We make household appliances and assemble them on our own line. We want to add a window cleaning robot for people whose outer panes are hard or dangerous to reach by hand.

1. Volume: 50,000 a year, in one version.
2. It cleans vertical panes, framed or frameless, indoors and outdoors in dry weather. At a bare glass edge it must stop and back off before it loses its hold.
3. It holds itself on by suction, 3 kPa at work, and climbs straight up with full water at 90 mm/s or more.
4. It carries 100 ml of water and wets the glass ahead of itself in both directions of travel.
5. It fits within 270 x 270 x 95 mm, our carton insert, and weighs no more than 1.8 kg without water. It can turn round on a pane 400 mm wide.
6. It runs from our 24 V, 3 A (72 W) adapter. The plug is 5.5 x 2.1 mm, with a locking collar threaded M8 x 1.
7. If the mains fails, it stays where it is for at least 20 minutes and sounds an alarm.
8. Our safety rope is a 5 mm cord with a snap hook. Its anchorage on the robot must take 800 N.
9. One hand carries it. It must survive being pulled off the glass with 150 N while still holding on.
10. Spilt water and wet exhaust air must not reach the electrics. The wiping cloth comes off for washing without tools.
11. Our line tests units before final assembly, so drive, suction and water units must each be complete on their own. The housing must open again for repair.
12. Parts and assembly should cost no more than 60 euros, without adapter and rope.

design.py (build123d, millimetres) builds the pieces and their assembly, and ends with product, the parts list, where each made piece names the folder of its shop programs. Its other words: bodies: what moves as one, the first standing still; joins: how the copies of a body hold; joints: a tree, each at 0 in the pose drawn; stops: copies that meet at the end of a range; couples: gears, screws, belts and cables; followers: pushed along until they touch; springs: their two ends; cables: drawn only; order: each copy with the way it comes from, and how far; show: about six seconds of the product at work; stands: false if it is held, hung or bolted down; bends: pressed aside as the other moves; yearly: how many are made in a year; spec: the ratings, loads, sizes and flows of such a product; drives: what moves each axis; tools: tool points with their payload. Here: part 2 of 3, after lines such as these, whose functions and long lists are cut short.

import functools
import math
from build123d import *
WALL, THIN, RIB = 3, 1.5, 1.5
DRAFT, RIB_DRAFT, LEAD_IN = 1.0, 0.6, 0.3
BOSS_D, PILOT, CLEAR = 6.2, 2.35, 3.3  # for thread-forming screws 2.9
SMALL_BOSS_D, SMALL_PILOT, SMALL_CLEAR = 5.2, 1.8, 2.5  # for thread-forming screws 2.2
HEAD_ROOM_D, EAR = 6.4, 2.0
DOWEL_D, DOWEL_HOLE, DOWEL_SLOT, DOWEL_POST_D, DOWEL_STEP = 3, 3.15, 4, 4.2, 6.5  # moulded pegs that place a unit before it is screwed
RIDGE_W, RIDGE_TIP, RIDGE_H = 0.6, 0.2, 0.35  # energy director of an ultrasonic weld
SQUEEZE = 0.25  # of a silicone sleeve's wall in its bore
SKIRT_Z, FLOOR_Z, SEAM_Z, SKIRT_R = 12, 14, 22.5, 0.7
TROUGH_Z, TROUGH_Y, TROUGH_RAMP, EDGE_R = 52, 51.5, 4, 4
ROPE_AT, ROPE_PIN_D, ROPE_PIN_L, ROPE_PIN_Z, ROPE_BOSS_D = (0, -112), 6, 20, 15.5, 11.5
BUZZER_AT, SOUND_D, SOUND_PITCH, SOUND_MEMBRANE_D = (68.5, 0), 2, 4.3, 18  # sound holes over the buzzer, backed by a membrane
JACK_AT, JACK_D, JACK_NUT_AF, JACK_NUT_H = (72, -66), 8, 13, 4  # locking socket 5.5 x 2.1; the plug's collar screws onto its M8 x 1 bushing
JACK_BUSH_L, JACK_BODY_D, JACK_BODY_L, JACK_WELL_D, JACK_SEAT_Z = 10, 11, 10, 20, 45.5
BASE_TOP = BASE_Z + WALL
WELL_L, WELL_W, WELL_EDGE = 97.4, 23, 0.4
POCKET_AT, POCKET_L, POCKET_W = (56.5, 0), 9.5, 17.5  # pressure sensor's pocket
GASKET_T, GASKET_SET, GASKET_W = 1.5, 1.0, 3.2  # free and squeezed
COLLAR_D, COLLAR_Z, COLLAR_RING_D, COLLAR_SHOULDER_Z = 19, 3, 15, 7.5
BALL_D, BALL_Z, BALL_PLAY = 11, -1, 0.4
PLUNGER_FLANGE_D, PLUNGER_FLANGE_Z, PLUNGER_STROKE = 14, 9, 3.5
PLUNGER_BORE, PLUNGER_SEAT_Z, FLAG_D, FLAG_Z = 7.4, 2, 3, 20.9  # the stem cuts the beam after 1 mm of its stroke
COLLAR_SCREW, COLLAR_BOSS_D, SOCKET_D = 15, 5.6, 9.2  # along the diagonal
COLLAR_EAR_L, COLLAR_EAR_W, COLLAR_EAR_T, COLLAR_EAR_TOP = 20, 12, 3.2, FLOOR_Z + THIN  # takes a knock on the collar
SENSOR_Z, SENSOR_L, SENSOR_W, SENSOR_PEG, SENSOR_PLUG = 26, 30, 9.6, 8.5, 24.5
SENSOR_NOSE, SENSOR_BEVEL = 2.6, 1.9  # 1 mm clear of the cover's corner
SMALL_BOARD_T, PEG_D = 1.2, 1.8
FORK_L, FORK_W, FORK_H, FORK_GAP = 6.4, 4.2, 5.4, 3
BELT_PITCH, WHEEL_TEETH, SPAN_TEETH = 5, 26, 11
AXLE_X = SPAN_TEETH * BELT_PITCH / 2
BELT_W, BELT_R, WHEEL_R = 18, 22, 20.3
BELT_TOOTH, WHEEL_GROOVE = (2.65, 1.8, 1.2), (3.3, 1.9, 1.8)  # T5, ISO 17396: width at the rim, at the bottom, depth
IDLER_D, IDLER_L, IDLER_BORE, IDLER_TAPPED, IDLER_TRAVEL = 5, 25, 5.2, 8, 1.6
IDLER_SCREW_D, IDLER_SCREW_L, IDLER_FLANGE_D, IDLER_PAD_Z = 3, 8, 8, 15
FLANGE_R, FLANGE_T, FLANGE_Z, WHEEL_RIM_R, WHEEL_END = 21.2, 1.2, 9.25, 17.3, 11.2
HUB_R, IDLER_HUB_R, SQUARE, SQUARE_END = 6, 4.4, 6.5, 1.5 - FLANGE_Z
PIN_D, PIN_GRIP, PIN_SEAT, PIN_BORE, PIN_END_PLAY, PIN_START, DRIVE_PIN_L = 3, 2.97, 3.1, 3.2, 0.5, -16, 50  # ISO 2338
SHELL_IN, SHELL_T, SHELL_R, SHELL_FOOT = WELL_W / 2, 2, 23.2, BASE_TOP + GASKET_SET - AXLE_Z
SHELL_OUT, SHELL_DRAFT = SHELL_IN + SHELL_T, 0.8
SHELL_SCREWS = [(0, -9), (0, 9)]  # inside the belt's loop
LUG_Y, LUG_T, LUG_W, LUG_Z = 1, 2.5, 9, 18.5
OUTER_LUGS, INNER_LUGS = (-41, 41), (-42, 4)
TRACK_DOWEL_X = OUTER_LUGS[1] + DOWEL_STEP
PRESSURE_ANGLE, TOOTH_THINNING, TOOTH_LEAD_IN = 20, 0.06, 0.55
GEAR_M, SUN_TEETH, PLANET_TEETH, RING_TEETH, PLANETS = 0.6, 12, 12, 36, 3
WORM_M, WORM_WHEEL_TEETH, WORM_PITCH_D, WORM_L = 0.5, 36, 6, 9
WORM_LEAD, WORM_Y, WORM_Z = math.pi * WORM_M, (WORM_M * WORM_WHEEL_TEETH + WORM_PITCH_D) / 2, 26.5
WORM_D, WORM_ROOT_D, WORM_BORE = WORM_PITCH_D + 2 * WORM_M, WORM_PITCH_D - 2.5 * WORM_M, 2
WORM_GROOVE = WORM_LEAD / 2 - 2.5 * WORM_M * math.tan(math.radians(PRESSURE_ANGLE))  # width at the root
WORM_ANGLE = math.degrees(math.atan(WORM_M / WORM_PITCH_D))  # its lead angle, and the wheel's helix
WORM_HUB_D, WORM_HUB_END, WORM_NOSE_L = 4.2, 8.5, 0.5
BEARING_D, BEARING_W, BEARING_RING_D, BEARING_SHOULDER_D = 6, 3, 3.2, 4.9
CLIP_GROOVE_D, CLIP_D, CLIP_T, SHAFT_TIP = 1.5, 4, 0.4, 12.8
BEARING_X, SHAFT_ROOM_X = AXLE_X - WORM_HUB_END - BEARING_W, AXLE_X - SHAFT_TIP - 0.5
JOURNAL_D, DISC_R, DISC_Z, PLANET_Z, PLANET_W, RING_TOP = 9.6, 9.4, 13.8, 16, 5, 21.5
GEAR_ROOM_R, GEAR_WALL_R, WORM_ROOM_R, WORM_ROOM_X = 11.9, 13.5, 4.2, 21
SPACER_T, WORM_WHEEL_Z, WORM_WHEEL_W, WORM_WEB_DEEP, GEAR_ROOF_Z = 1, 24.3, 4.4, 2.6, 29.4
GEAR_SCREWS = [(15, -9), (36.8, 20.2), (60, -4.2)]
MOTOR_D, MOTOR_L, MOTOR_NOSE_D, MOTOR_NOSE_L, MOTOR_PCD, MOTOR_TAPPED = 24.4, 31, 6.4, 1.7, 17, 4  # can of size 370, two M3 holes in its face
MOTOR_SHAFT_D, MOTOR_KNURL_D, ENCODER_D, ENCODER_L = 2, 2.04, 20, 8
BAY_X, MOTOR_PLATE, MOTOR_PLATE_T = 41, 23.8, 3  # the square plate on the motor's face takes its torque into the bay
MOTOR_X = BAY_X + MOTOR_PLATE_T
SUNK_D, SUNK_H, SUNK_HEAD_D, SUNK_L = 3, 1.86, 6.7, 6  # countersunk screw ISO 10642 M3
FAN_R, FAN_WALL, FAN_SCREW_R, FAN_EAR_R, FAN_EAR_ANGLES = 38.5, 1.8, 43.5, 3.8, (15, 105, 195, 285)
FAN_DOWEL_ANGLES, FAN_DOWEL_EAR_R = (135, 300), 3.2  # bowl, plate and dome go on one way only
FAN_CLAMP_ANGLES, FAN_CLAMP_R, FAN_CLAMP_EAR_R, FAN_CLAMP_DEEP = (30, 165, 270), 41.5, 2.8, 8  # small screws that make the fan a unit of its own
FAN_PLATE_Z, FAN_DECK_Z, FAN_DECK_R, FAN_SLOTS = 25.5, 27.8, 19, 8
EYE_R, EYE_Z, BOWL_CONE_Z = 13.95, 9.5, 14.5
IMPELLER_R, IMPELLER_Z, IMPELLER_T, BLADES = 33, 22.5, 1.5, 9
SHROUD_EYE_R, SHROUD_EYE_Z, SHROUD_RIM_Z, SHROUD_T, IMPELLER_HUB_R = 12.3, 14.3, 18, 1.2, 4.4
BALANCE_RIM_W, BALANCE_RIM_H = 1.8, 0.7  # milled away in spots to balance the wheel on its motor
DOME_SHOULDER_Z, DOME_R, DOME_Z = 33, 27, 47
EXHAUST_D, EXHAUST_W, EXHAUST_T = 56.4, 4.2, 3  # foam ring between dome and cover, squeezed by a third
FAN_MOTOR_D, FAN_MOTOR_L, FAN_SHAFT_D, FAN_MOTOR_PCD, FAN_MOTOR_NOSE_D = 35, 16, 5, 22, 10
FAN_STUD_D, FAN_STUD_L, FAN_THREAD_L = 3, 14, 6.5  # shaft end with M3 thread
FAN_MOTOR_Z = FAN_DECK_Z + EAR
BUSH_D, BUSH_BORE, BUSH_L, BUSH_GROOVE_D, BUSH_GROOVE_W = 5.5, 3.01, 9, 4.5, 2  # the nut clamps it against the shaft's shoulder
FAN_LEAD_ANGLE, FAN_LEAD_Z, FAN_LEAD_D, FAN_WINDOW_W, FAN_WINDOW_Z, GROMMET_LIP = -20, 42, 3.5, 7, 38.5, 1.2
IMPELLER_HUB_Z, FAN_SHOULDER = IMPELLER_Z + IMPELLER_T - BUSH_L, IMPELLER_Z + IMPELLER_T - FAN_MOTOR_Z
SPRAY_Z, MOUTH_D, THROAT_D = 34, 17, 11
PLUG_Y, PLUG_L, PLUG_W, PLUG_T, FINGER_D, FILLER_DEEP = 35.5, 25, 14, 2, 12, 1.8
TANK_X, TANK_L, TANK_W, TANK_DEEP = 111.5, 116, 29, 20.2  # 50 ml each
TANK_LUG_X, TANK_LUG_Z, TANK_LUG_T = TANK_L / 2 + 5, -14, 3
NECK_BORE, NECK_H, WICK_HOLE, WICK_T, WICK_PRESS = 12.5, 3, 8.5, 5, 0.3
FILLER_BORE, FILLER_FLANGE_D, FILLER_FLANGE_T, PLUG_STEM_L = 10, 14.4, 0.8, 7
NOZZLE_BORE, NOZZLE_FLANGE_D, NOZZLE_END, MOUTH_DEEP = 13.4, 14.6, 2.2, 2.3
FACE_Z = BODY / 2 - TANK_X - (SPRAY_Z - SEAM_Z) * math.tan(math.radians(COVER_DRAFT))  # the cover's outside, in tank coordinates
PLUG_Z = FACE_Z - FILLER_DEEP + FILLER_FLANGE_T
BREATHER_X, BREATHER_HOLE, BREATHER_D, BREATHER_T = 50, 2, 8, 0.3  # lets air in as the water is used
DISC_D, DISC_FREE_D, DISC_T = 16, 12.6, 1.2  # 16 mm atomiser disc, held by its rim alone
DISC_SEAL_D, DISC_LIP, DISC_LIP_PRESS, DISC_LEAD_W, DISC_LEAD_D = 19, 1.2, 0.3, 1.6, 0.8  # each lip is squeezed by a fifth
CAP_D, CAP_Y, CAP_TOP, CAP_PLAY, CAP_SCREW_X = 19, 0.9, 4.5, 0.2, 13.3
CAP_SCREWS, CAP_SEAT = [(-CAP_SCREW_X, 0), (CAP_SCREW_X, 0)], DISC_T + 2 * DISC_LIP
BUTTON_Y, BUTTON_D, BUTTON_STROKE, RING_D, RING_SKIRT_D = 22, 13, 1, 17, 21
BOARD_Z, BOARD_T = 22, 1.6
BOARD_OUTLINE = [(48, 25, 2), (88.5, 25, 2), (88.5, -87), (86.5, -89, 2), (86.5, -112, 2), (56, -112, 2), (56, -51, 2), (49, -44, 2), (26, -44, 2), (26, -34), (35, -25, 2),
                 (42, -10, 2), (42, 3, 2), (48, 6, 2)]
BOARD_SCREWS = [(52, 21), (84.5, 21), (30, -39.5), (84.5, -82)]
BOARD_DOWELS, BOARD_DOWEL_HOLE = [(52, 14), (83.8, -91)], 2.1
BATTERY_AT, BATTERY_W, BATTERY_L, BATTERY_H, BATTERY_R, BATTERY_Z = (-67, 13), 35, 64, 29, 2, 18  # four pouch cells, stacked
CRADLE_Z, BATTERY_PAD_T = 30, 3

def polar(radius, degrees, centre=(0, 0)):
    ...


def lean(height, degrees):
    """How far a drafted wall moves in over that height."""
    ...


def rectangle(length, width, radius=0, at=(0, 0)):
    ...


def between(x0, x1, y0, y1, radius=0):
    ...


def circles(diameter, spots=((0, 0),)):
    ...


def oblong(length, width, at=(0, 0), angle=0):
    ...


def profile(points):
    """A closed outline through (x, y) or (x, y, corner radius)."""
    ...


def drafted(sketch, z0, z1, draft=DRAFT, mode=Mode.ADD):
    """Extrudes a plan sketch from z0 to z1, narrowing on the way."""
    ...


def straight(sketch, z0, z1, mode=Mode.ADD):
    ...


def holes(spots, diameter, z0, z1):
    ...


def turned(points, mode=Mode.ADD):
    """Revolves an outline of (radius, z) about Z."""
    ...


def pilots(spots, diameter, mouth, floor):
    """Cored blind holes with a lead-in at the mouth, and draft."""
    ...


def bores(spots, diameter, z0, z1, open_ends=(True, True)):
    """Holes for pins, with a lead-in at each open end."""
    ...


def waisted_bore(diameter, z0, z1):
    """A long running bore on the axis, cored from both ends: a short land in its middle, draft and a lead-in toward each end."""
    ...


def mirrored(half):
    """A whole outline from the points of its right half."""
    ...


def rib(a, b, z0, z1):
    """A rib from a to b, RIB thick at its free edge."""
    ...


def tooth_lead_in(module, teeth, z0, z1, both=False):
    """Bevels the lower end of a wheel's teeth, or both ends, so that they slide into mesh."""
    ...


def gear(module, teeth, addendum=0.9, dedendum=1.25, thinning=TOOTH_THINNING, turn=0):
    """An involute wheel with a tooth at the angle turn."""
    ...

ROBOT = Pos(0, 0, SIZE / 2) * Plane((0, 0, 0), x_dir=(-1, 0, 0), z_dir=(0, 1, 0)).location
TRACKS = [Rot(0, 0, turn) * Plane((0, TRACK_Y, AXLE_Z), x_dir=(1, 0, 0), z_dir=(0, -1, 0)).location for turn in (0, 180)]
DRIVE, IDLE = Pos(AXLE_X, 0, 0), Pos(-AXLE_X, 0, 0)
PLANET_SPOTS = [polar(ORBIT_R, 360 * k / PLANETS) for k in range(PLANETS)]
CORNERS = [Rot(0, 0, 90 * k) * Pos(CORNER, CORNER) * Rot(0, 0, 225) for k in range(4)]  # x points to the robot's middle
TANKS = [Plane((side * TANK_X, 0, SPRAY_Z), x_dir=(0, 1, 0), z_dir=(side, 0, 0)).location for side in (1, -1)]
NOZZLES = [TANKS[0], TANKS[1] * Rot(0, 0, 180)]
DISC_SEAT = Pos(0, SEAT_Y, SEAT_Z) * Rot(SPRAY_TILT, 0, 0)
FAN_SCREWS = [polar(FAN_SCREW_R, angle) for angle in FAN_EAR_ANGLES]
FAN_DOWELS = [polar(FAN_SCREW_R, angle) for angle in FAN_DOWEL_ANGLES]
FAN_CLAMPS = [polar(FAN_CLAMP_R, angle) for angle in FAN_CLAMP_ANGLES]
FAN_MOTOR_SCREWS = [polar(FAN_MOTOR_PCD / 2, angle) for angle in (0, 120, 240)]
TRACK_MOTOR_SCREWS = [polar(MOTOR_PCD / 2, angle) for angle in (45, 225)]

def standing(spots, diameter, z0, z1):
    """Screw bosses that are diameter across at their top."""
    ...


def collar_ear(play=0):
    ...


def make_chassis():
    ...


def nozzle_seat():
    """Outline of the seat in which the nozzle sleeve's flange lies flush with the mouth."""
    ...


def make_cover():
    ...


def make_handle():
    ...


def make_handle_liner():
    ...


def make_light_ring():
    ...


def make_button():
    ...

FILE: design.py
# ---------------------------------------------------------------- corner sensors
def make_collar():
    r, ring, guide, bore = COLLAR_D / 2, COLLAR_RING_D / 2, (BALL_D + BALL_PLAY) / 2, (PLUNGER_FLANGE_D + BALL_PLAY) / 2
    with BuildPart() as collar:
        turned([(guide, COLLAR_Z), (ring - 0.3, COLLAR_Z, 0.6), (ring - 0.2, COLLAR_Z + 1.6), (ring + 0.5, COLLAR_Z + 1.6), (ring + 0.6, COLLAR_Z + 0.4), (r - 0.15, COLLAR_Z + 0.4, 0.7),
                (r, FLOOR_Z), (bore + 0.08, FLOOR_Z), (bore, COLLAR_SHOULDER_Z), (guide + 0.05, COLLAR_SHOULDER_Z)])
        # Ear with the boss that the corner board's screw draws up
        straight(collar_ear(), COLLAR_EAR_TOP - COLLAR_EAR_T, COLLAR_EAR_TOP)
        standing([(COLLAR_SCREW, 0)], COLLAR_BOSS_D, COLLAR_EAR_TOP, SENSOR_Z - EAR)
        pilots([(COLLAR_SCREW, 0)], SMALL_PILOT, SENSOR_Z - EAR, COLLAR_EAR_TOP)
    return collar.part


def make_plunger():
    r, flange, centre = BALL_D / 2, PLUNGER_FLANGE_D / 2, BALL_Z + BALL_D / 2
    with BuildPart() as plunger:
        with BuildSketch(Plane.XZ):
            with BuildLine():
                ThreePointArc((0, BALL_Z), polar(r, -45, (0, centre)), (r, centre))
                Polyline((r, centre), (r + 0.05, COLLAR_SHOULDER_Z), (flange, COLLAR_SHOULDER_Z), (flange, PLUNGER_FLANGE_Z), (0, PLUNGER_FLANGE_Z), (0, BALL_Z))
            make_face()
        revolve(axis=Axis.Z)
        drafted(circles(PLUNGER_BORE + 0.3), PLUNGER_FLANGE_Z, PLUNGER_SEAT_Z, DRAFT, Mode.SUBTRACT)
        straight(between(flange - 0.6, flange + 1, -flange, flange), COLLAR_SHOULDER_Z, PLUNGER_FLANGE_Z, Mode.SUBTRACT)  # flat for the gate
        drafted(circles(FLAG_D), PLUNGER_SEAT_Z, FLAG_Z)  # cuts the light beam
    return plunger.part


def make_corner_board():
    with BuildPart() as board:
        straight(between(-SENSOR_NOSE, SENSOR_L, -SENSOR_W / 2, SENSOR_W / 2), 0, SMALL_BOARD_T)
        chamfer(board.edges().filter_by(Axis.Z).group_by(Axis.X)[0], SENSOR_BEVEL)
        holes([(COLLAR_SCREW, 0)], SMALL_CLEAR, 0, SMALL_BOARD_T)
        holes([(SENSOR_PEG, 0)], PEG_D + 0.2, 0, SMALL_BOARD_T)
    return board.part


def make_interrupter():
    with BuildPart() as fork:
        straight(rectangle(FORK_W, FORK_L), -FORK_H, 0)
        straight(rectangle(FORK_W, FORK_GAP), -FORK_H, -1, Mode.SUBTRACT)
    return fork.part


# ---------------------------------------------------------------- track module
def tooth(shape, radius):
    """A belt tooth, or a wheel's groove, that points inward from the radius on +y."""
    rim, bottom, depth = shape
    over = 0.3 * (rim - bottom) / depth
    return profile([(-(rim + over) / 2, radius + 0.3), (-bottom / 2, radius - depth), (bottom / 2, radius - depth), ((rim + over) / 2, radius + 0.3)])


@functools.cache
def make_belt():
    step = 360 / WHEEL_TEETH
    on_runs = [Pos(BELT_PITCH * k - AXLE_X, 0) for k in range(SPAN_TEETH)]
    on_wheels = [DRIVE * Rot(0, 0, -step * k) for k in range(WHEEL_TEETH // 2)]
    with BuildPart() as belt:
        with BuildSketch(Plane.XY.offset(-BELT_W / 2)):
            SlotCenterToCenter(2 * AXLE_X, 2 * BELT_R)
            SlotCenterToCenter(2 * AXLE_X, 2 * WHEEL_R, mode=Mode.SUBTRACT)
            add([Rot(0, 0, turn) * place * tooth(BELT_TOOTH, WHEEL_R) for turn in (0, 180) for place in on_runs + on_wheels])
        extrude(amount=BELT_W)
    return belt.part


def toothed_wheel(hub_r):
    """Flange, toothed rim, hub and spokes that the drive pulley and the idler share."""
    root = WHEEL_R + lean(FLANGE_Z, RIB_DRAFT)  # the drafted rim has the belt's radius in its middle
    with BuildSketch() as rim:
        Circle(root)
        add([Rot(0, 0, 360 * k / WHEEL_TEETH) * tooth(WHEEL_GROOVE, root) for k in range(WHEEL_TEETH)], mode=Mode.SUBTRACT)
    with BuildPart() as wheel:
        straight(circles(2 * FLANGE_R), -FLANGE_Z - FLANGE_T, -FLANGE_Z)
        drafted(rim.sketch, -FLANGE_Z, FLANGE_Z, RIB_DRAFT)
        drafted(circles(2 * WHEEL_RIM_R), FLANGE_Z, -FLANGE_Z + 0.6, RIB_DRAFT, Mode.SUBTRACT)
        standing([(0, 0)], 2 * hub_r, -FLANGE_Z, WHEEL_END)
        straight(circles(2 * hub_r), -WHEEL_END, -FLANGE_Z)
        add([rib(polar(hub_r - 0.6, 60 * k), polar(WHEEL_RIM_R + 0.5, 60 * k), -FLANGE_Z, FLANGE_Z - 2.5) for k in range(6)])
    return wheel.part


def make_drive_pulley():
    with BuildPart() as pulley:
        add(toothed_wheel(HUB_R))
        drafted(rectangle(SQUARE + 0.15, SQUARE + 0.15, 0.8), WHEEL_END, -FLANGE_Z + 0.6, RIB_DRAFT, Mode.SUBTRACT)
        bores([(0, 0)], PIN_BORE, -WHEEL_END, 0)
    return pulley.part


def make_idler():
    with BuildPart() as idler:
        add(toothed_wheel(IDLER_HUB_R))
        waisted_bore(IDLER_BORE, -WHEEL_END, WHEEL_END)
    return idler.part


def make_idler_axle():
    with BuildPart() as spacer:
        straight(circles(IDLER_D), -IDLER_L / 2, IDLER_L / 2)
        chamfer(spacer.edges().filter_by(GeomType.CIRCLE), 0.2)
        holes([(0, 0)], IDLER_SCREW_D, -IDLER_L / 2, IDLER_TAPPED - IDLER_L / 2)
        holes([(0, 0)], IDLER_SCREW_D, IDLER_L / 2 - IDLER_TAPPED, IDLER_L / 2)
    return spacer.part


def make_wheel_cover():
    top, spigot = FLANGE_Z + FLANGE_T, WHEEL_RIM_R - 0.2
    with BuildPart() as cover:
        turned([(HUB_R + 0.2, FLANGE_Z), (spigot - 1.2, FLANGE_Z), (spigot - 1.2, FLANGE_Z - 2), (spigot - 0.3, FLANGE_Z - 2), (spigot, FLANGE_Z - 1.5), (spigot, FLANGE_Z),
                (FLANGE_R, FLANGE_Z), (FLANGE_R, top, 0.5), (HUB_R + 1.6, top), (HUB_R + 1.4, WHEEL_END), (HUB_R + 0.2, WHEEL_END)])
    return cover.part


def shell_arch(radius, foot):
    """The housing seen from the side: round over both wheels, straight down to the foot."""
    with BuildSketch() as arch:
        SlotCenterToCenter(2 * AXLE_X, 2 * radius)
        add(between(-AXLE_X - radius, AXLE_X + radius, -2 * radius, 0))
        add(between(-3 * AXLE_X, 3 * AXLE_X, -3 * radius, foot), mode=Mode.SUBTRACT)
    return arch.sketch


def lug_span(side, x):
    """From where to where a lug reaches; the outer ones run on to a peg's hole."""
    peg = math.copysign(TRACK_DOWEL_X - 0.5, x) if side < 0 else x
    return min(x, peg) - LUG_W / 2, max(x, peg) + LUG_W / 2


def shell_tray(side, lugs):
    """One half of the airtight housing, open toward the glass, with its lugs and the idler axle's slot; side 1 is inboard."""
    slot = lambda width: oblong(width + IDLER_TRAVEL, width, (-AXLE_X, 0))
    with BuildPart() as tray:
        drafted(shell_arch(SHELL_R + SHELL_T, SHELL_FOOT - 0.1), side * SHELL_OUT, 0, SHELL_DRAFT)
        drafted(shell_arch(SHELL_R, SHELL_FOOT - 3), 0, side * SHELL_IN, SHELL_DRAFT, Mode.SUBTRACT)
        drafted(slot(IDLER_FLANGE_D + 1.5), side * SHELL_OUT, side * IDLER_PAD_Z)
        drafted(slot(IDLER_D + 0.3), side * SHELL_IN, side * IDLER_L / 2, 5, Mode.SUBTRACT)
        straight(slot(CLEAR), -IDLER_PAD_Z, IDLER_PAD_Z, Mode.SUBTRACT)
        for x in lugs:
            root, tip, (x0, x1) = side * SHELL_OUT, side * (LUG_Z + 4), lug_span(side, x)
            tab = profile([(x0 - 1, root), (x1 + 1, root), (x1 - 0.5, tip, 3), (x0 + 0.5, tip, 3)]) - circles(CLEAR, [(x, side * LUG_Z)])
            tab -= circles(DOWEL_HOLE, [(TRACK_DOWEL_X, -LUG_Z)]) + oblong(DOWEL_SLOT, DOWEL_HOLE, (-TRACK_DOWEL_X, -LUG_Z))
            extrude(Plane.XZ.offset(-LUG_Y) * tab, amount=LUG_T, dir=(0, 1, 0))
    return tray.part


@functools.cache
def make_outer_shell():
    drive = [(AXLE_X, 0)]
    with BuildPart() as shell:
        add(shell_tray(-1, OUTER_LUGS))
        drafted(shell_arch(SHELL_R + 0.75, SHELL_FOOT + 0.1) - shell_arch(SHELL_R, SHELL_FOOT - 3), 0, THIN, 2)
        standing(drive, BOSS_D + 0.8, -SHELL_OUT, PIN_START - EAR)
        bores(drive, PIN_GRIP, PIN_START, -SHELL_IN, (False, True))
        standing(SHELL_SCREWS, HEAD_ROOM_D + 3, -SHELL_IN, 0)
        drafted(circles(HEAD_ROOM_D + 0.2, SHELL_SCREWS), -SHELL_OUT, -WALL, RIB_DRAFT, Mode.SUBTRACT)
        holes(SHELL_SCREWS, CLEAR, -SHELL_OUT, 0)
    return shell.part


def bay_plan(more):
    """The motor's bay, grown by more."""
    return between(BAY_X - 0.2 - more, MOTOR_X + MOTOR_L + 0.3 + more, WORM_Y - MOTOR_D / 2 - more, WORM_Y + MOTOR_D / 2 + more)


def worm_plan(more):
    return between(WORM_ROOM_X - more, BAY_X - MOTOR_NOSE_L + more, WORM_Y - WORM_ROOM_R - more, WORM_Y + WORM_ROOM_R + more)


def barrel(diameter, x0, x1, mode):
    """A cylinder on the worm's axis."""
    return extrude(Plane.YZ.offset(x0) * circles(diameter, [(WORM_Y, WORM_Z)]), amount=x1 - x0, dir=(1, 0, 0), mode=mode)


def bearing_seat():
    """The half of the worm bearing's seat, with a shoulder for the outer ring on each side, that shell and motor cover each have."""
    barrel(BEARING_SHOULDER_D, SHAFT_ROOM_X, WORM_ROOM_X + 0.5, Mode.SUBTRACT)
    barrel(BEARING_D + 0.02, BEARING_X - 0.05, BEARING_X + BEARING_W + 0.05, Mode.SUBTRACT)


@functools.cache
def make_inner_shell():
    drive, wall = [(AXLE_X, 0)], THIN + 0.15
    with BuildPart() as shell:
        add(shell_tray(1, INNER_LUGS))
        drafted(shell_arch(SHELL_R + 0.95, SHELL_FOOT - 3), 0, THIN + 0.2, 2, Mode.SUBTRACT)
        standing(SHELL_SCREWS, BOSS_D, SHELL_IN, 0)
        # Gear case and motor bay on the outside of the wall
        x, y = GEAR_SCREWS[2]
        straight(between(AXLE_X, MOTOR_X + MOTOR_L + 0.3 + wall, WORM_Y - MOTOR_D / 2 - wall, WORM_Y + MOTOR_D / 2 + wall), SHELL_IN, SHELL_OUT)
        straight(between(BAY_X, x + 3, y - 3, WORM_Y, 2.5), SHELL_IN, SHELL_OUT)
        drafted(circles(2 * GEAR_WALL_R + 0.3, drive), SHELL_OUT, WORM_Z, RIB_DRAFT)
        drafted(worm_plan(wall), SHELL_OUT, WORM_Z, RIB_DRAFT)
        drafted(between(SHAFT_ROOM_X - wall, WORM_ROOM_X, WORM_Y - BEARING_D / 2 - wall, WORM_Y + BEARING_D / 2 + wall), SHELL_OUT, WORM_Z, RIB_DRAFT)
        drafted(bay_plan(wall), SHELL_OUT, WORM_Z, RIB_DRAFT)
        standing(GEAR_SCREWS, SMALL_BOSS_D + 0.6, SHELL_OUT, WORM_Z)
        drafted(between(GEAR_SCREWS[1][0], BAY_X, WORM_Y, GEAR_SCREWS[1][1] + 1), SHELL_OUT, WORM_Z, RIB_DRAFT)
        drafted(bay_plan(0), WORM_Z, SHELL_OUT, RIB_DRAFT, Mode.SUBTRACT)
        add([rib((MOTOR_X + along, WORM_Y - MOTOR_D / 2 - 0.5), (MOTOR_X + along, WORM_Y + MOTOR_D / 2 + 0.5), SHELL_OUT, WORM_Z - 5) for along in (7, 24)])
        barrel(MOTOR_D, MOTOR_X + 2, MOTOR_X + MOTOR_L - 2, Mode.SUBTRACT)
        barrel(MOTOR_NOSE_D + 0.1, BAY_X - 3, BAY_X + 1, Mode.SUBTRACT)
        barrel(ENCODER_D + 0.6, MOTOR_X + MOTOR_L - 1, MOTOR_X + MOTOR_L + 4, Mode.SUBTRACT)
        ring_wall = straight(circles(2 * GEAR_WALL_R, drive), SHELL_IN, RING_TOP, Mode.PRIVATE)
        add(drafted(worm_plan(0), WORM_Z, SHELL_OUT, RIB_DRAFT, Mode.PRIVATE) - ring_wall, mode=Mode.SUBTRACT)
        drafted(circles(2 * GEAR_ROOM_R, drive), WORM_Z, RING_TOP, DRAFT, Mode.SUBTRACT)
        straight(DRIVE * gear(GEAR_M, RING_TEETH, 1.15, 0.7, -TOOTH_THINNING, 180 / RING_TEETH), SHELL_OUT, RING_TOP, Mode.SUBTRACT)
        bores(drive, JOURNAL_D + 0.3, SHELL_IN, SHELL_OUT, (False, True))
        bearing_seat()
        drafted(between(SHAFT_ROOM_X, BEARING_X + 2.3, WORM_Y - 2.2, WORM_Y + BEARING_D / 2), SHELL_IN, WORM_Z - BEARING_D / 2 - EAR, DRAFT, Mode.SUBTRACT)  # cored from the belt's side
        pilots(SHELL_SCREWS, PILOT, 0, SHELL_IN)
        pilots(GEAR_SCREWS, SMALL_PILOT, WORM_Z, SHELL_OUT)
    return shell.part


def plate_pocket(more, mode):
    """The room for the motor plate in the motor cover, grown by more."""
    half = MOTOR_D / 2 + 0.1 + more
    return drafted(between(BAY_X - 0.3 - more, MOTOR_X + 0.5 + more, WORM_Y - half, WORM_Y + half), WORM_Z, WORM_Z + half, RIB_DRAFT, mode)


@functools.cache
def make_motor_cover():
    drive, flange, wall, pin_end = [(AXLE_X, 0)], WORM_Z + THIN, THIN, PIN_START + DRIVE_PIN_L
    wheel_r, top, thrust_z = WORM_M * (WORM_WHEEL_TEETH / 2 + 1) + 0.8, WORM_Z + MOTOR_D, WORM_WHEEL_Z + WORM_WHEEL_W + 0.25
    hood = lambda diameter, outline: barrel(diameter, 0, 3 * MOTOR_X, Mode.PRIVATE) & drafted(outline, WORM_Z, top, DRAFT, Mode.PRIVATE)
    wide = lambda x0, x1: between(x0, x1, WORM_Y - MOTOR_D, WORM_Y + MOTOR_D)
    with BuildPart() as cover:
        straight(circles(2 * GEAR_WALL_R, drive), WORM_Z, flange)
        straight(circles(SMALL_BOSS_D + 0.6, GEAR_SCREWS), WORM_Z, flange)
        for (x, y), toward in zip(GEAR_SCREWS, ((AXLE_X, 0), (GEAR_SCREWS[1][0], WORM_Y), (GEAR_SCREWS[2][0], WORM_Y))):
            turn = math.degrees(math.atan2(toward[1] - y, toward[0] - x))
            straight(Pos(x, y) * Rot(0, 0, turn) * between(0, 5, -SMALL_BOSS_D / 2 - 0.15, SMALL_BOSS_D / 2 + 0.15), WORM_Z, flange)
        drafted(circles(2 * (wheel_r + wall), drive), WORM_Z, GEAR_ROOF_Z + wall)
        standing(drive, BOSS_D, GEAR_ROOF_Z, pin_end + EAR)
        add(hood(2 * (WORM_ROOM_R + wall), wide(WORM_ROOM_X - wall, BAY_X)))
        add(hood(BEARING_D + 2 * wall, wide(SHAFT_ROOM_X - wall, WORM_ROOM_X)))
        add(hood(MOTOR_D + 2 * wall, wide(MOTOR_X, MOTOR_X + MOTOR_L + 0.3 + wall)))
        plate_pocket(wall, Mode.ADD)
        # Pilot that enters the gear case
        pilot = straight(circles(2 * GEAR_ROOM_R - 0.2, drive), WORM_Z - THIN, WORM_Z, Mode.PRIVATE)
        add(pilot - straight(between(0, 2 * MOTOR_X, WORM_Y - WORM_ROOM_R - 1, 2 * WORM_Y), 0, top, Mode.PRIVATE))
        drafted(circles(2 * wheel_r + 0.2, drive), WORM_Z - THIN, GEAR_ROOF_Z, DRAFT, Mode.SUBTRACT)
        add(hood(2 * WORM_ROOM_R, wide(WORM_ROOM_X, BAY_X - MOTOR_NOSE_L)), mode=Mode.SUBTRACT)
        add(hood(MOTOR_D, wide(MOTOR_X, MOTOR_X + MOTOR_L + 0.45)), mode=Mode.SUBTRACT)
        plate_pocket(0, Mode.SUBTRACT)
        barrel(MOTOR_NOSE_D + 0.1, BAY_X - 3, BAY_X + 1, Mode.SUBTRACT)
        barrel(ENCODER_D + 0.6, MOTOR_X + MOTOR_L - 1, MOTOR_X + MOTOR_L + 4, Mode.SUBTRACT)
        bearing_seat()
        straight(circles(BOSS_D, drive), thrust_z, GEAR_ROOF_Z)
        bores(drive, PIN_SEAT, thrust_z, pin_end + PIN_END_PLAY, (True, False))
        holes(GEAR_SCREWS, SMALL_CLEAR, WORM_Z, flange)
    return cover.part


def make_planet_carrier():
    with BuildPart() as carrier:
        straight(circles(2 * DISC_R), DISC_Z, PLANET_Z)
        straight(circles(JOURNAL_D), SHELL_IN - 0.1, DISC_Z)
        drafted(rectangle(SQUARE, SQUARE, 1), SHELL_IN - 0.1, SQUARE_END, RIB_DRAFT)
        chamfer(carrier.edges().group_by(Axis.Z)[0], 0.4)
        straight(circles(PIN_D, PLANET_SPOTS), PLANET_Z, PLANET_Z + PLANET_W + 0.3)
        chamfer(carrier.edges().group_by(Axis.Z)[-1], 0.3)
        waisted_bore(PIN_BORE, SQUARE_END, PLANET_Z)
    return carrier.part


def make_planet():
    with BuildPart() as planet:
        straight(gear(GEAR_M, PLANET_TEETH, turn=180 / PLANET_TEETH), 0, PLANET_W)
        tooth_lead_in(GEAR_M, PLANET_TEETH, 0, PLANET_W, both=True)
        holes([(0, 0)], PIN_BORE, 0, PLANET_W)
    return planet.part


def make_gear_spacer():
    with BuildPart() as spacer:  # keeps the planets on their pins
        straight(circles(2 * GEAR_ROOM_R - 0.6), 0, SPACER_T)
        holes([(0, 0)], GEAR_M * (SUN_TEETH + 2) + 0.6, 0, SPACER_T)
        straight(between(GEAR_ROOM_R - 0.9, GEAR_WALL_R, -GEAR_WALL_R, GEAR_WALL_R), 0, SPACER_T, Mode.SUBTRACT)  # flat for the gate
    return spacer.part


def worm_wheel_blank():
    """The moulding: sun, web and a plain rim."""
    shoulder, top = RING_TOP + SPACER_T + 0.2, WORM_WHEEL_Z + WORM_WHEEL_W
    with BuildPart() as blank:
        straight(gear(GEAR_M, SUN_TEETH), PLANET_Z + 0.2, shoulder)
        tooth_lead_in(GEAR_M, SUN_TEETH, PLANET_Z + 0.2, shoulder)
        straight(circles(11), shoulder, WORM_WHEEL_Z)
        straight(circles(WORM_M * (WORM_WHEEL_TEETH + 2)), WORM_WHEEL_Z, top)
        straight(circles(13.4), top - WORM_WEB_DEEP, top, Mode.SUBTRACT)
        drafted(circles(6.4), top - WORM_WEB_DEEP, top)
        pilots([(0, 0)], PIN_BORE + 0.2, PLANET_Z + 0.2, GEAR_ROOF_Z)
    return blank.part


def make_worm_wheel():
    pitch_r = WORM_M * WORM_WHEEL_TEETH / 2
    twist = math.degrees(lean(WORM_WHEEL_W, WORM_ANGLE) / pitch_r)
    teeth = Pos(0, 0, WORM_WHEEL_Z) * gear(WORM_M, WORM_WHEEL_TEETH, 1, turn=-twist / 2)
    rim = Solid.extrude_linear_with_rotation(teeth.face(), (0, 0, WORM_WHEEL_Z), (0, 0, WORM_WHEEL_W), twist)
    with BuildPart() as wheel:  # right-handed helical teeth that match the worm's lead
        add(rim)
        holes([(0, 0)], 2 * pitch_r - 3, WORM_WHEEL_Z, GEAR_ROOF_Z)
        add(worm_wheel_blank() & straight(circles(2 * pitch_r - 2), PLANET_Z, GEAR_ROOF_Z, Mode.PRIVATE))
    return wheel.part


@functools.cache
def make_worm():
    root, over = WORM_ROOT_D / 2, WORM_D / 2 + 0.3
    mouth = WORM_GROOVE + 2 * lean(over - root, PRESSURE_ANGLE)
    section = Plane.XZ * profile([(root, -WORM_GROOVE / 2), (over, -mouth / 2), (over, mouth / 2), (root, WORM_GROOVE / 2)])
    one_turn = Solid.sweep(section.face(), Wire([Edge.make_helix(WORM_LEAD, WORM_LEAD, root)]), is_frenet=True)
    with BuildPart() as worm:  # single start, right hand
        straight(circles(WORM_D), -WORM_L / 2, WORM_L / 2)
        for k in range(-4, 4):
            add(Pos(0, 0, k * WORM_LEAD) * one_turn, mode=Mode.SUBTRACT)
        straight(circles(WORM_HUB_D), WORM_L / 2, WORM_HUB_END - WORM_NOSE_L)
        straight(circles(BEARING_RING_D), WORM_HUB_END - WORM_NOSE_L, WORM_HUB_END)
        bores([(0, 0)], WORM_BORE, -WORM_L / 2, WORM_HUB_END, (True, False))
    return worm.part


def make_motor_plate():
    hole, sunk = (SUNK_D + 0.2) / 2, SUNK_HEAD_D / 2
    with BuildPart() as plate:
        straight(rectangle(MOTOR_PLATE, MOTOR_PLATE, 1.5), 0, MOTOR_PLATE_T)
        straight(circles(MOTOR_NOSE_D), MOTOR_PLATE_T, MOTOR_PLATE_T + MOTOR_NOSE_L)
        bores([(0, 0)], MOTOR_NOSE_D + 0.1, 0, MOTOR_NOSE_L + 0.1, (True, False))
        holes([(0, 0)], MOTOR_SHAFT_D + 1, 0, MOTOR_PLATE_T + MOTOR_NOSE_L)
        seat = turned([(0, 0), (hole, 0), (hole, MOTOR_PLATE_T - sunk + hole), (sunk, MOTOR_PLATE_T), (0, MOTOR_PLATE_T)], Mode.PRIVATE)
        add([Pos(x, y) * seat for x, y in TRACK_MOTOR_SCREWS], mode=Mode.SUBTRACT)
    return plate.part


def make_track_motor():
    r, nose, shaft = MOTOR_D / 2, MOTOR_NOSE_D / 2, MOTOR_SHAFT_D / 2 + 0.02
    with BuildPart() as motor:  # can with its magnets; the encoder's cap is open, so that the press backs the shaft up
        turned([(shaft, MOTOR_NOSE_L), (nose, MOTOR_NOSE_L), (nose, 0), (r, 0, 1), (r, -MOTOR_L), (ENCODER_D / 2, -MOTOR_L), (ENCODER_D / 2, -MOTOR_L - ENCODER_L, 1),
                (shaft, -MOTOR_L - ENCODER_L), (shaft, 3 - MOTOR_L), (8.2, 3 - MOTOR_L), (8.2, -5), (shaft, -5)])
        holes(TRACK_MOTOR_SCREWS, SUNK_D, -MOTOR_TAPPED, 0)
    return motor.part


def make_track_rotor():
    mesh = MOTOR_X - AXLE_X
    groove = mesh + WORM_HUB_END + BEARING_W
    with BuildPart() as rotor:  # shaft and armature
        straight(circles(MOTOR_SHAFT_D), 0.5 - MOTOR_L - ENCODER_L, mesh + SHAFT_TIP)
        chamfer(rotor.edges().sort_by(Axis.Z)[-1], 0.2)
        straight(circles(MOTOR_SHAFT_D) - circles(CLIP_GROOVE_D), groove, groove + CLIP_T + 0.05, Mode.SUBTRACT)
        straight(circles(MOTOR_KNURL_D), mesh - WORM_L / 2, mesh + WORM_L / 2)  # knurled seat of the worm, drawn at its crests
        straight(circles(15.8), 8 - MOTOR_L, -6)
        straight(circles(5), 3.1 - MOTOR_L, -5.1)
    return rotor.part


def make_bearing_inner():
    with BuildPart() as ring:
        straight(circles(BEARING_RING_D) - circles(MOTOR_SHAFT_D), 0, BEARING_W)
    return ring.part


def make_bearing_outer():
    with BuildPart() as ring:  # with balls and shields
        straight(circles(BEARING_D) - circles(BEARING_SHOULDER_D), 0, BEARING_W)
        straight(circles(BEARING_SHOULDER_D) - circles(BEARING_RING_D + 0.04), 0.2, BEARING_W - 0.2)
    return ring.part


def make_clip():
    with BuildPart() as clip:
        straight(circles(CLIP_D) - circles(CLIP_GROOVE_D), 0, CLIP_T)
        straight(between(0, CLIP_D, -0.42 * CLIP_GROOVE_D, 0.42 * CLIP_GROOVE_D), 0, CLIP_T, Mode.SUBTRACT)
    return clip.part


def make_track_gasket():
    with BuildPart() as gasket:
        straight(rectangle(WELL_L + 11, WELL_W + 2 * GASKET_W, 1), 0, GASKET_T)
        straight(rectangle(WELL_L, WELL_W, 0.5), 0, GASKET_T, Mode.SUBTRACT)
    return gasket.part


# ---------------------------------------------------------------- suction fan
def fan_ears(z0):
    for angles, r, reach in ((FAN_EAR_ANGLES, FAN_EAR_R, FAN_SCREW_R), (FAN_DOWEL_ANGLES, FAN_DOWEL_EAR_R, FAN_SCREW_R), (FAN_CLAMP_ANGLES, FAN_CLAMP_EAR_R, FAN_CLAMP_R)):
        ear = between(FAN_R - 1.2, reach, -r, r) + circles(2 * r, [(reach, 0)])
        for angle in angles:
            straight(Rot(0, 0, angle) * ear, z0, z0 + EAR)
    holes(FAN_SCREWS + FAN_DOWELS, CLEAR, z0, z0 + EAR)


def make_fan_bowl():
    foot, inner = BASE_TOP + GASKET_SET, FAN_R - FAN_WALL
    with BuildPart() as bowl:
        turned([(FAN_R, FAN_PLATE_Z), (inner, FAN_PLATE_Z), (inner - 0.15, BOWL_CONE_Z + 1.6), (EYE_R + 1.6, EYE_Z + 2), (EYE_R + 1.5, EYE_Z + 3), (EYE_R + 0.05, EYE_Z + 3),
                (EYE_R, EYE_Z), (inner - 0.3, BOWL_CONE_Z), (inner - 0.2, foot), (FAN_R - 0.25, foot)])
        fan_ears(FAN_PLATE_Z - EAR)
        # Bosses for the small screws that clamp plate and dome to the bowl
        standing(FAN_CLAMPS, SMALL_BOSS_D, FAN_PLATE_Z - EAR, FAN_PLATE_Z - FAN_CLAMP_DEEP)
        for angle in FAN_CLAMP_ANGLES:
            drafted(Rot(0, 0, angle) * between(FAN_R - 1.2, FAN_CLAMP_R, -EAR, EAR), FAN_PLATE_Z - EAR, FAN_PLATE_Z - FAN_CLAMP_DEEP, RIB_DRAFT)
        pilots(FAN_CLAMPS, SMALL_PILOT, FAN_PLATE_Z, FAN_PLATE_Z - FAN_CLAMP_DEEP + THIN)
    return bowl.part

def make_fan_plate():
    top, spigot = FAN_PLATE_Z + EAR, FAN_R - FAN_WALL - 0.15
    with BuildPart() as plate:
        turned([(FAN_MOTOR_NOSE_D / 2 + 0.05, FAN_DECK_Z), (FAN_DECK_R - 2, FAN_DECK_Z), (FAN_DECK_R, FAN_PLATE_Z), (spigot - 1.1, FAN_PLATE_Z), (spigot - 1.1, FAN_PLATE_Z - 1.2),
                (spigot - LEAD_IN, FAN_PLATE_Z - 1.2), (spigot, FAN_PLATE_Z - 0.8), (spigot, FAN_PLATE_Z), (FAN_R, FAN_PLATE_Z), (FAN_R, top), (spigot, top), (spigot, top + 0.8),
                (spigot - LEAD_IN, top + 1.2), (spigot - 1.1, top + 1.2), (spigot - 1.1, top),
                (FAN_DECK_R + 1, top), (FAN_DECK_R - 1, FAN_MOTOR_Z), (FAN_MOTOR_NOSE_D / 2 + 0.05, FAN_MOTOR_Z)])
        fan_ears(FAN_PLATE_Z)
        holes(FAN_CLAMPS, SMALL_CLEAR, FAN_PLATE_Z, FAN_PLATE_Z + EAR)
        with BuildSketch(Plane.XY.offset(FAN_PLATE_Z)):
            Circle(spigot - 1.6)
            Circle(spigot - 6.5, mode=Mode.SUBTRACT)
            with PolarLocations(spigot - 4, FAN_SLOTS, FAN_EAR_ANGLES[0]):
                Rectangle(8, 4.5, mode=Mode.SUBTRACT)
        extrude(amount=EAR, mode=Mode.SUBTRACT)
        holes(FAN_MOTOR_SCREWS, 2.8, FAN_DECK_Z, FAN_MOTOR_Z)
    return plate.part


def fan_dome_outline(inset):
    foot = FAN_PLATE_Z + EAR
    return [(0, foot), (FAN_R - inset, foot), (FAN_R - 0.2 - inset, DOME_SHOULDER_Z - 0.7 * inset, 3 - inset), (DOME_R + 0.2 - inset, DOME_SHOULDER_Z + 3.5 - 0.8 * inset, 1.5 + inset),
            (DOME_R - inset, DOME_Z), (0, DOME_Z)]


def fan_lead_window(less=0):
    """The notch in the dome's rim that takes the grommet, on +x, and smaller by less."""
    half = FAN_WINDOW_W / 2 - less
    return drafted(between(DOME_R - 4.5, DOME_R + 3, -half, half), DOME_Z + 1, FAN_WINDOW_Z + less, 3, Mode.PRIVATE)


def make_fan_dome():
    with BuildPart() as dome:  # its open rim presses the exhaust gasket, so that the damp air leaves by the cover's slots alone
        turned(fan_dome_outline(0))
        turned(fan_dome_outline(FAN_WALL), Mode.SUBTRACT)
        fan_ears(FAN_PLATE_Z + EAR)
        holes(FAN_CLAMPS, SMALL_CLEAR, FAN_PLATE_Z + EAR, FAN_PLATE_Z + 2 * EAR)
        add(Rot(0, 0, FAN_LEAD_ANGLE) * fan_lead_window(), mode=Mode.SUBTRACT)
    return dome.part


def grommet_bore(length=8):
    return extrude(Plane.YZ.offset(DOME_R - 5) * circles(FAN_LEAD_D, [(0, FAN_LEAD_Z)]), amount=length, dir=(1, 0, 0), mode=Mode.PRIVATE)


def make_lead_grommet():
    half, inner, outer = FAN_WINDOW_W / 2 + GROMMET_LIP, DOME_R - FAN_WALL, DOME_R + 0.1
    with BuildPart() as grommet:  # slides down into the notch, with a groove for each of its edges
        straight(between(inner - GROMMET_LIP - 0.4, outer + GROMMET_LIP, -half, half, 0.5), FAN_WINDOW_Z - 0.15, DOME_Z)
        add(straight(circles(2 * outer) - circles(2 * inner + 0.2), FAN_WINDOW_Z - 1, DOME_Z, Mode.PRIVATE) - fan_lead_window(-0.15), mode=Mode.SUBTRACT)
        add(grommet_bore(), mode=Mode.SUBTRACT)
    return grommet.part


def make_exhaust_gasket():
    with BuildPart() as gasket:
        straight(circles(EXHAUST_D), 0, EXHAUST_T)
        holes([(0, 0)], EXHAUST_D - 2 * EXHAUST_W, 0, EXHAUST_T)
    return gasket.part


SHROUD_OUTLINE = [(SHROUD_EYE_R, SHROUD_EYE_Z), (IMPELLER_R, SHROUD_RIM_Z), (IMPELLER_R, SHROUD_RIM_Z - SHROUD_T - BALANCE_RIM_H),
                  (IMPELLER_R - BALANCE_RIM_W, SHROUD_RIM_Z - SHROUD_T - BALANCE_RIM_H - 0.3), (IMPELLER_R - BALANCE_RIM_W - 0.5, SHROUD_RIM_Z - SHROUD_T - 0.4),
                  (SHROUD_EYE_R + SHROUD_T, SHROUD_EYE_Z - SHROUD_T + 0.2), (SHROUD_EYE_R + SHROUD_T - 0.1, EYE_Z + 0.5), (SHROUD_EYE_R - 0.1, EYE_Z + 0.5)]


def make_shroud():
    with BuildPart() as shroud:
        turned(SHROUD_OUTLINE)
    return shroud.part


BUSH_OUTLINE = [(0, 0), (BUSH_D / 2, 0), (BUSH_D / 2, (BUSH_L - BUSH_GROOVE_W) / 2), (BUSH_GROOVE_D / 2, (BUSH_L - BUSH_GROOVE_W) / 2),
                (BUSH_GROOVE_D / 2, (BUSH_L + BUSH_GROOVE_W) / 2), (BUSH_D / 2, (BUSH_L + BUSH_GROOVE_W) / 2), (BUSH_D / 2, BUSH_L), (0, BUSH_L)]


def make_impeller_bush():
    with BuildPart() as bush:  # its knurl and groove key it in the impeller's hub
        turned(BUSH_OUTLINE)
        bores([(0, 0)], BUSH_BORE, 0, BUSH_L, (False, True))
    return bush.part


def blade_ridge(path):
    """The energy director along a blade's edge; its tip lies on the shroud's cone."""
    slope, sections = (SHROUD_RIM_Z - SHROUD_EYE_Z) / (IMPELLER_R - SHROUD_EYE_R), []
    outline = profile(mirrored([(RIDGE_TIP / 2, 0), (RIDGE_W / 2, RIDGE_H), (RIDGE_W / 2, RIDGE_H + 0.5)]))
    for k in range(7):
        spot, heading = path @ (0.12 + 0.14 * k), path % (0.12 + 0.14 * k)
        foot = spot + Vector(0, 0, SHROUD_EYE_Z + slope * (spot.length - SHROUD_EYE_R))
        sections.append(Plane(foot, x_dir=Vector(0, 0, 1).cross(heading), z_dir=heading) * outline)
    return loft(sections, mode=Mode.PRIVATE)


@functools.cache
def make_impeller():
    with BuildSketch() as blade:  # curved backward; the wheel turns so that its drag tightens the nut
        with BuildLine():
            path = ThreePointArc(polar(SHROUD_EYE_R - 1.5, 0), polar(22, 36), polar(IMPELLER_R - 1, 62))
        SlotArc(path, 1.5)
    with BuildPart() as impeller:
        turned([(0, IMPELLER_Z + IMPELLER_T), (IMPELLER_R, IMPELLER_Z + IMPELLER_T), (IMPELLER_R, IMPELLER_Z), (IMPELLER_HUB_R + 0.2, IMPELLER_Z, 1.5), (IMPELLER_HUB_R, IMPELLER_HUB_Z, 1), (0, IMPELLER_HUB_Z)])
        one = drafted(blade.sketch, IMPELLER_Z, SHROUD_EYE_Z - 1.2, DRAFT, Mode.PRIVATE)
        # The blades' inner ends enter the shroud's eye, and centre it
        seat = turned([(SHROUD_EYE_R - 0.08, SHROUD_EYE_Z + RIDGE_H), (IMPELLER_R, SHROUD_RIM_Z + RIDGE_H), (IMPELLER_R, EYE_Z), (SHROUD_EYE_R - 0.18, EYE_Z)], Mode.PRIVATE)
        finished = one - seat + blade_ridge(path)
        with PolarLocations(0, BLADES):
            add(finished)
        add(Pos(0, 0, IMPELLER_HUB_Z) * turned(BUSH_OUTLINE, Mode.PRIVATE), mode=Mode.SUBTRACT)
    return impeller.part


def make_fan_motor():
    r, nose, shaft = FAN_MOTOR_D / 2, FAN_MOTOR_NOSE_D / 2, FAN_SHAFT_D / 2 + 0.02
    with BuildPart() as motor:  # case with stator, bearings and driver
        turned([(shaft, -EAR), (nose, -EAR), (nose, 0), (r, 0), (r, FAN_MOTOR_L, 1.5), (0, FAN_MOTOR_L), (0, FAN_MOTOR_L - 1), (shaft, FAN_MOTOR_L - 1),
                (shaft, FAN_MOTOR_L - 3), (9, FAN_MOTOR_L - 3), (9, 2), (shaft, 2)])
        holes(FAN_MOTOR_SCREWS, 2.5, 0, 4.5)
    return motor.part


def make_fan_rotor():
    with BuildPart() as rotor:
        straight(circles(FAN_STUD_D), FAN_SHOULDER - FAN_STUD_L, FAN_SHOULDER)
        chamfer(rotor.edges().sort_by(Axis.Z)[0], LEAD_IN)
        straight(circles(FAN_SHAFT_D), FAN_SHOULDER, FAN_MOTOR_L - 1.1)
        straight(circles(17.2), 2.5, FAN_MOTOR_L - 3.5)
        straight(circles(7), 2.1, FAN_MOTOR_L - 3.1)
    return rotor.part


def make_fan_gasket():
    with BuildPart() as gasket:
        straight(circles(2 * FAN_R + 1), 0, GASKET_T)
        holes([(0, 0)], 2 * FAN_R - 7, 0, GASKET_T)
    return gasket.part


# ---------------------------------------------------------------- sprayers
def tank_plan(inset=0):
    return rectangle(TANK_L - 2 * inset, TANK_W - 2 * inset, 4 - inset)


def over_seat(diameter, lift, top, centre=(0, CAP_Y)):
    """A drafted cylinder along z, from top down to the leaning plane that lies lift above the disc's seat."""
    column = drafted(circles(diameter, [centre]), top, -TANK_DEEP, RIB_DRAFT, Mode.PRIVATE)
    return split(column, Plane(DISC_SEAT).offset(lift), mode=Mode.PRIVATE)


@functools.cache
def make_tank():
    pocket = CAP_D + 2 * CAP_PLAY + 0.2
    with BuildPart() as tank:
        drafted(tank_plan(), -TANK_DEEP, 0)
        drafted(tank_plan(THIN), -TANK_DEEP, -THIN, DRAFT, Mode.SUBTRACT)
        for side in (-1, 1):
            root, tip, front = side * (TANK_L / 2 - 1), side * (TANK_LUG_X + 4), TANK_LUG_Z + DOWEL_STEP + 3.5
            peg = (side * TANK_LUG_X, TANK_LUG_Z + DOWEL_STEP)
            tab = profile([(root, -TANK_DEEP), (tip, -TANK_DEEP), (tip - side * 0.3, front, 3), (root, front)])
            tab -= circles(CLEAR, [(side * TANK_LUG_X, TANK_LUG_Z)]) + (circles(DOWEL_HOLE, [peg]) if side > 0 else oblong(DOWEL_SLOT, DOWEL_HOLE, peg))
            extrude(Plane.XZ.offset(TANK_LUG_T / 2) * tab, amount=TANK_LUG_T, dir=(0, 1, 0))
        standing([(PLUG_Y, 0)], NECK_BORE + 2 * THIN, 0, NECK_H)
        pilots([(PLUG_Y, 0)], NECK_BORE + 0.05, NECK_H, -THIN)
        # Pocket with the disc's leaning seat
        add(over_seat(pocket + 2 * THIN, -THIN, -0.2))
        standing(CAP_SCREWS, SMALL_BOSS_D, -THIN, -7.5)
        add(over_seat(pocket, 0, 1), mode=Mode.SUBTRACT)
        pilots(CAP_SCREWS, SMALL_PILOT, 0, -6.2)
        holes([(0, 0)], WICK_HOLE, -TANK_DEEP, 0)
        holes([(BREATHER_X, 0)], BREATHER_HOLE, -THIN, 0)
    return tank.part


def make_mirrored_tank():
    with BuildPart() as tank:  # for the other side
        mirror(make_tank(), Plane.XZ)
    return tank.part


def make_tank_lid():
    with BuildPart() as lid:
        straight(tank_plan(), -THIN, 0)
        straight(tank_plan(THIN + 0.15), 0, THIN)
        straight(tank_plan(THIN + 0.15 + RIB), 0, THIN, Mode.SUBTRACT)
        ridge = drafted(tank_plan((THIN - RIDGE_W) / 2), 0, RIDGE_H, 30, Mode.PRIVATE)
        add(ridge - drafted(tank_plan((THIN + RIDGE_TIP) / 2), RIDGE_H, 0, 30, Mode.PRIVATE))
        for x in (-36, 0, 36):
            for y in (-1, 1):
                straight(rectangle(8, RIB, at=(x, y * (WICK_T + RIB) / 2)), 0, 3)
    return lid.part


def make_wick():
    half, reach = TANK_L / 2 - 4, TANK_DEEP + RIDGE_H + (DISC_SEAT * Pos(0, 0, DISC_LIP)).position.Z + WICK_PRESS
    with BuildPart() as wick:  # lifts water to the disc whichever way the robot stands; its soft tip bends flat against the leaning disc
        straight(profile(mirrored([(WICK_T / 2, reach, 0.5), (WICK_T / 2, WICK_T, 1), (half, WICK_T, 1), (half, 0, 1)])), 0, WICK_T)
    return wick.part


def make_membrane(diameter):
    with BuildPart() as membrane:  # passes air and sound, and holds water back
        straight(circles(diameter), 0, BREATHER_T)
    return membrane.part


def make_atomiser_seal():
    r, bore, rim, low, high = DISC_D / 2, DISC_FREE_D / 2, DISC_SEAL_D / 2, -DISC_LIP_PRESS, CAP_SEAT + DISC_LIP_PRESS
    with BuildPart() as seal:  # wraps the disc's rim; the leads lie in a notch of its outer lip, which the cap closes round them
        turned([(bore, low), (rim, low), (rim, high), (bore, high), (bore, DISC_LIP + DISC_T), (r, DISC_LIP + DISC_T), (r, DISC_LIP), (bore, DISC_LIP)])
        straight(between(-DISC_LEAD_W / 2, DISC_LEAD_W / 2, 0, rim + 1), CAP_SEAT - DISC_LEAD_D, high, Mode.SUBTRACT)
    return seal.part


def make_atomiser():
    with BuildPart() as disc:  # pierced steel foil under a piezo ring
        straight(circles(DISC_D), 0, DISC_T)
        holes([(0, 0)], DISC_D / 2, 0.3, DISC_T)
        holes([(0, 0)], 1, 0, DISC_T)  # the field of micron holes
    return disc.part


def under_cap():
    """The room that the seal takes under the cap."""
    column = drafted(circles(CAP_D + 0.6, [(0, CAP_Y)]), -CAP_TOP - 1, CAP_TOP, DRAFT, Mode.PRIVATE)
    return split(column, Plane(DISC_SEAT).offset(CAP_SEAT), Keep.BOTTOM, mode=Mode.PRIVATE)


def make_nozzle_cap():
    with BuildPart() as cap:  # its leaning underside presses the seal, and its bore takes the sleeve
        straight(oblong(2 * CAP_SCREW_X + 6, 8), 0, EAR)
        drafted(circles(CAP_D, [(0, CAP_Y)]), 0, CAP_TOP)
        drafted(circles(CAP_D, [(0, CAP_Y)]), 0, -CAP_TOP)
        add(under_cap(), mode=Mode.SUBTRACT)
        pilots([(0, 0)], NOZZLE_BORE + 0.05, CAP_TOP, -CAP_TOP)
        holes(CAP_SCREWS, SMALL_CLEAR, 0, EAR)
    return cap.part


def make_nozzle_sleeve():
    outer, bore = NOZZLE_BORE / 2 + SQUEEZE, THROAT_D / 2
    (_, neck), *flange = nozzle_seat()
    with BuildPart() as sleeve:  # its face is the inner part of the conical mouth
        turned([(bore, NOZZLE_END), (outer - 0.5, NOZZLE_END), (outer, NOZZLE_END + 0.7), (outer, neck + 0.2), *flange, (bore, FACE_Z - MOUTH_DEEP)])
    return sleeve.part


def make_filler_sleeve():
    outer, bore, flange, floor = NECK_BORE / 2 + SQUEEZE, FILLER_BORE / 2, FILLER_FLANGE_D / 2, FACE_Z - FILLER_DEEP
    with BuildPart() as sleeve:  # its bead catches behind the tank's wall
        turned([(bore, -THIN - 1.8), (outer - 0.6, -THIN - 1.8), (outer + 0.4, -THIN - 0.5), (outer + 0.4, -THIN - 0.1), (outer, -THIN), (outer, floor), (flange, floor), (flange, PLUG_Z),
                (bore + 0.5, PLUG_Z), (bore, PLUG_Z - 0.5)])
    return sleeve.part


def make_filler_plug():
    stem = FILLER_BORE / 2 + SQUEEZE
    with BuildPart() as plug:
        straight(oblong(PLUG_L, PLUG_W), 0, PLUG_T)
        fillet(plug.edges().group_by(Axis.Z)[-1], 1)
        turned([(3.2, 0), (stem, 0), (stem, 1.2 - PLUG_STEM_L), (stem - 0.8, -PLUG_STEM_L), (3.3, -PLUG_STEM_L)])  # hollow stem
    return plug.part


# ---------------------------------------------------------------- electrics
def make_main_board():
    with BuildPart() as board:
        straight(profile(BOARD_OUTLINE), 0, BOARD_T)
        holes(BOARD_SCREWS, SMALL_CLEAR, 0, BOARD_T)
        holes(BOARD_DOWELS, BOARD_DOWEL_HOLE, 0, BOARD_T)
    return board.part


def make_pocket_gasket():
    with BuildPart() as gasket:
        straight(rectangle(POCKET_L + 5, POCKET_W + 5, 4.8), 0, GASKET_T)
        straight(rectangle(POCKET_L - 1.4, POCKET_W - 1.4, 1.6), 0, GASKET_T, Mode.SUBTRACT)
    return gasket.part


def make_battery():
    with BuildPart() as battery:
        extrude(Plane.XZ * rectangle(BATTERY_W, BATTERY_H, BATTERY_R, (0, BATTERY_H / 2)), amount=BATTERY_L / 2, both=True)
    return battery.part


def make_battery_pad():
    with BuildPart() as pad:
        straight(rectangle(BATTERY_W / 2, BATTERY_L - 20, 2), 0, BATTERY_PAD_T)
    return pad.part


def make_jack():
    with BuildPart() as jack:
        straight(circles(JACK_BODY_D), -JACK_BODY_L, 0)
        straight(circles(JACK_D), 0, JACK_BUSH_L)
        holes([(0, 0)], 5.6, 0.5, JACK_BUSH_L)
        straight(circles(2.1), 0.5, JACK_BUSH_L - 1.5)
    return jack.part


# ---------------------------------------------------------------- standard parts
def make_screw(d, length, head_d, head_h, tip=None, flange_d=0):
    """Pan head with a cross recess; a thread-forming screw ends in a point."""
    r, point = d / 2, tip or 0.8 * d
    with BuildPart() as screw:
        turned([(0, -length), (r - 0.3 if tip else 0.1 * d, -length), (r, point - length), (r, 0), (head_d / 2, 0), (head_d / 2, 0.58 * head_h), (0.33 * head_d, head_h), (0, head_h)])
        if flange_d:
            straight(circles(flange_d), 0, 0.8)
        for angle in (0, 90):
            straight(Rot(0, 0, angle) * rectangle(0.55 * head_d, 0.22 * d), 0.46 * head_h, head_h, Mode.SUBTRACT)
    return screw.part


def make_sunk_screw():
    r = SUNK_D / 2
    with BuildPart() as screw:
        turned([(0, -SUNK_L), (r - LEAD_IN, -SUNK_L), (r, LEAD_IN - SUNK_L), (r, -SUNK_H), (SUNK_HEAD_D / 2, 0), (0, 0)])
        with BuildSketch():
            RegularPolygon(1, 6, major_radius=False)
        extrude(amount=-1.3, mode=Mode.SUBTRACT)
    return screw.part


def make_pin(diameter, length):
    with BuildPart() as pin:
        straight(circles(diameter), 0, length)
        chamfer(pin.edges().filter_by(GeomType.CIRCLE), diameter / 10)
    return pin.part


def make_nut(d, flats, height, ring=0):
    """A hexagon nut; ring is the height of a locking nut's collar."""
    r, corner, bevel = flats / 2, 0.6 * flats, 0.06 * flats
    with BuildPart() as nut:
        with BuildSketch():
            RegularPolygon(r, 6, major_radius=False)
            Circle(d / 2, mode=Mode.SUBTRACT)
        extrude(amount=height)
        turned([(0, 0), (r - 0.1, 0), (corner, bevel), (corner, height - bevel), (r - 0.1, height), (0, height)], Mode.INTERSECT)
        if ring:
            turned([(d / 2, height), (r - 0.15, height), (0.8 * r, height + ring), (d / 2, height + ring)])
    return nut.part


if __name__ == "__main__":
    screw, long_screw = make_screw(2.9, 9.5, 5.5, 2.4), make_screw(2.9, 13, 5.5, 2.4)
    small_screw, collar_screw = make_screw(2.2, 6.5, 4.2, 1.83), make_screw(2.2, 9.5, 4.2, 1.83)
    post_screw, motor_screw = make_screw(2.9, 9.5, 5.5, 2.4, flange_d=9), make_screw(2.5, 5, 5, 2.1, tip=0.3)
    idler_screw = make_screw(IDLER_SCREW_D, IDLER_SCREW_L, 5.6, 2.4, tip=0.3, flange_d=IDLER_FLANGE_D)
    tracks, corners, tanks, nozzles = ([ROBOT * place for place in places] for places in (TRACKS, CORNERS, TANKS, NOZZLES))

    def copies(piece, places, shift=Pos()):
        return [place * shift * piece for place in places]

    def at(spots, z, frames=(ROBOT,)):
        return [frame * Pos(x, y, z) for frame in frames for x, y in spots]

    assembly = Compound(children=[
        ROBOT * make_chassis(),  # Chassis-1
        ROBOT * make_cover(),  # Cover-1
        ROBOT * Pos(*ROPE_AT, ROPE_PIN_Z) * make_pin(ROPE_PIN_D, ROPE_PIN_L),  # Rope pin-1
        ROBOT * Pos(*BUZZER_AT, TROUGH_Z - WALL - BREATHER_T) * make_membrane(SOUND_MEMBRANE_D),  # Sound membrane-1
        ROBOT * make_handle(),  # Handle-1
        ROBOT * make_handle_liner(),  # Handle liner-1
        ROBOT * Pos(0, BUTTON_Y) * make_light_ring(),  # Light ring-1
        ROBOT * Pos(0, BUTTON_Y) * make_button(),  # Button-1
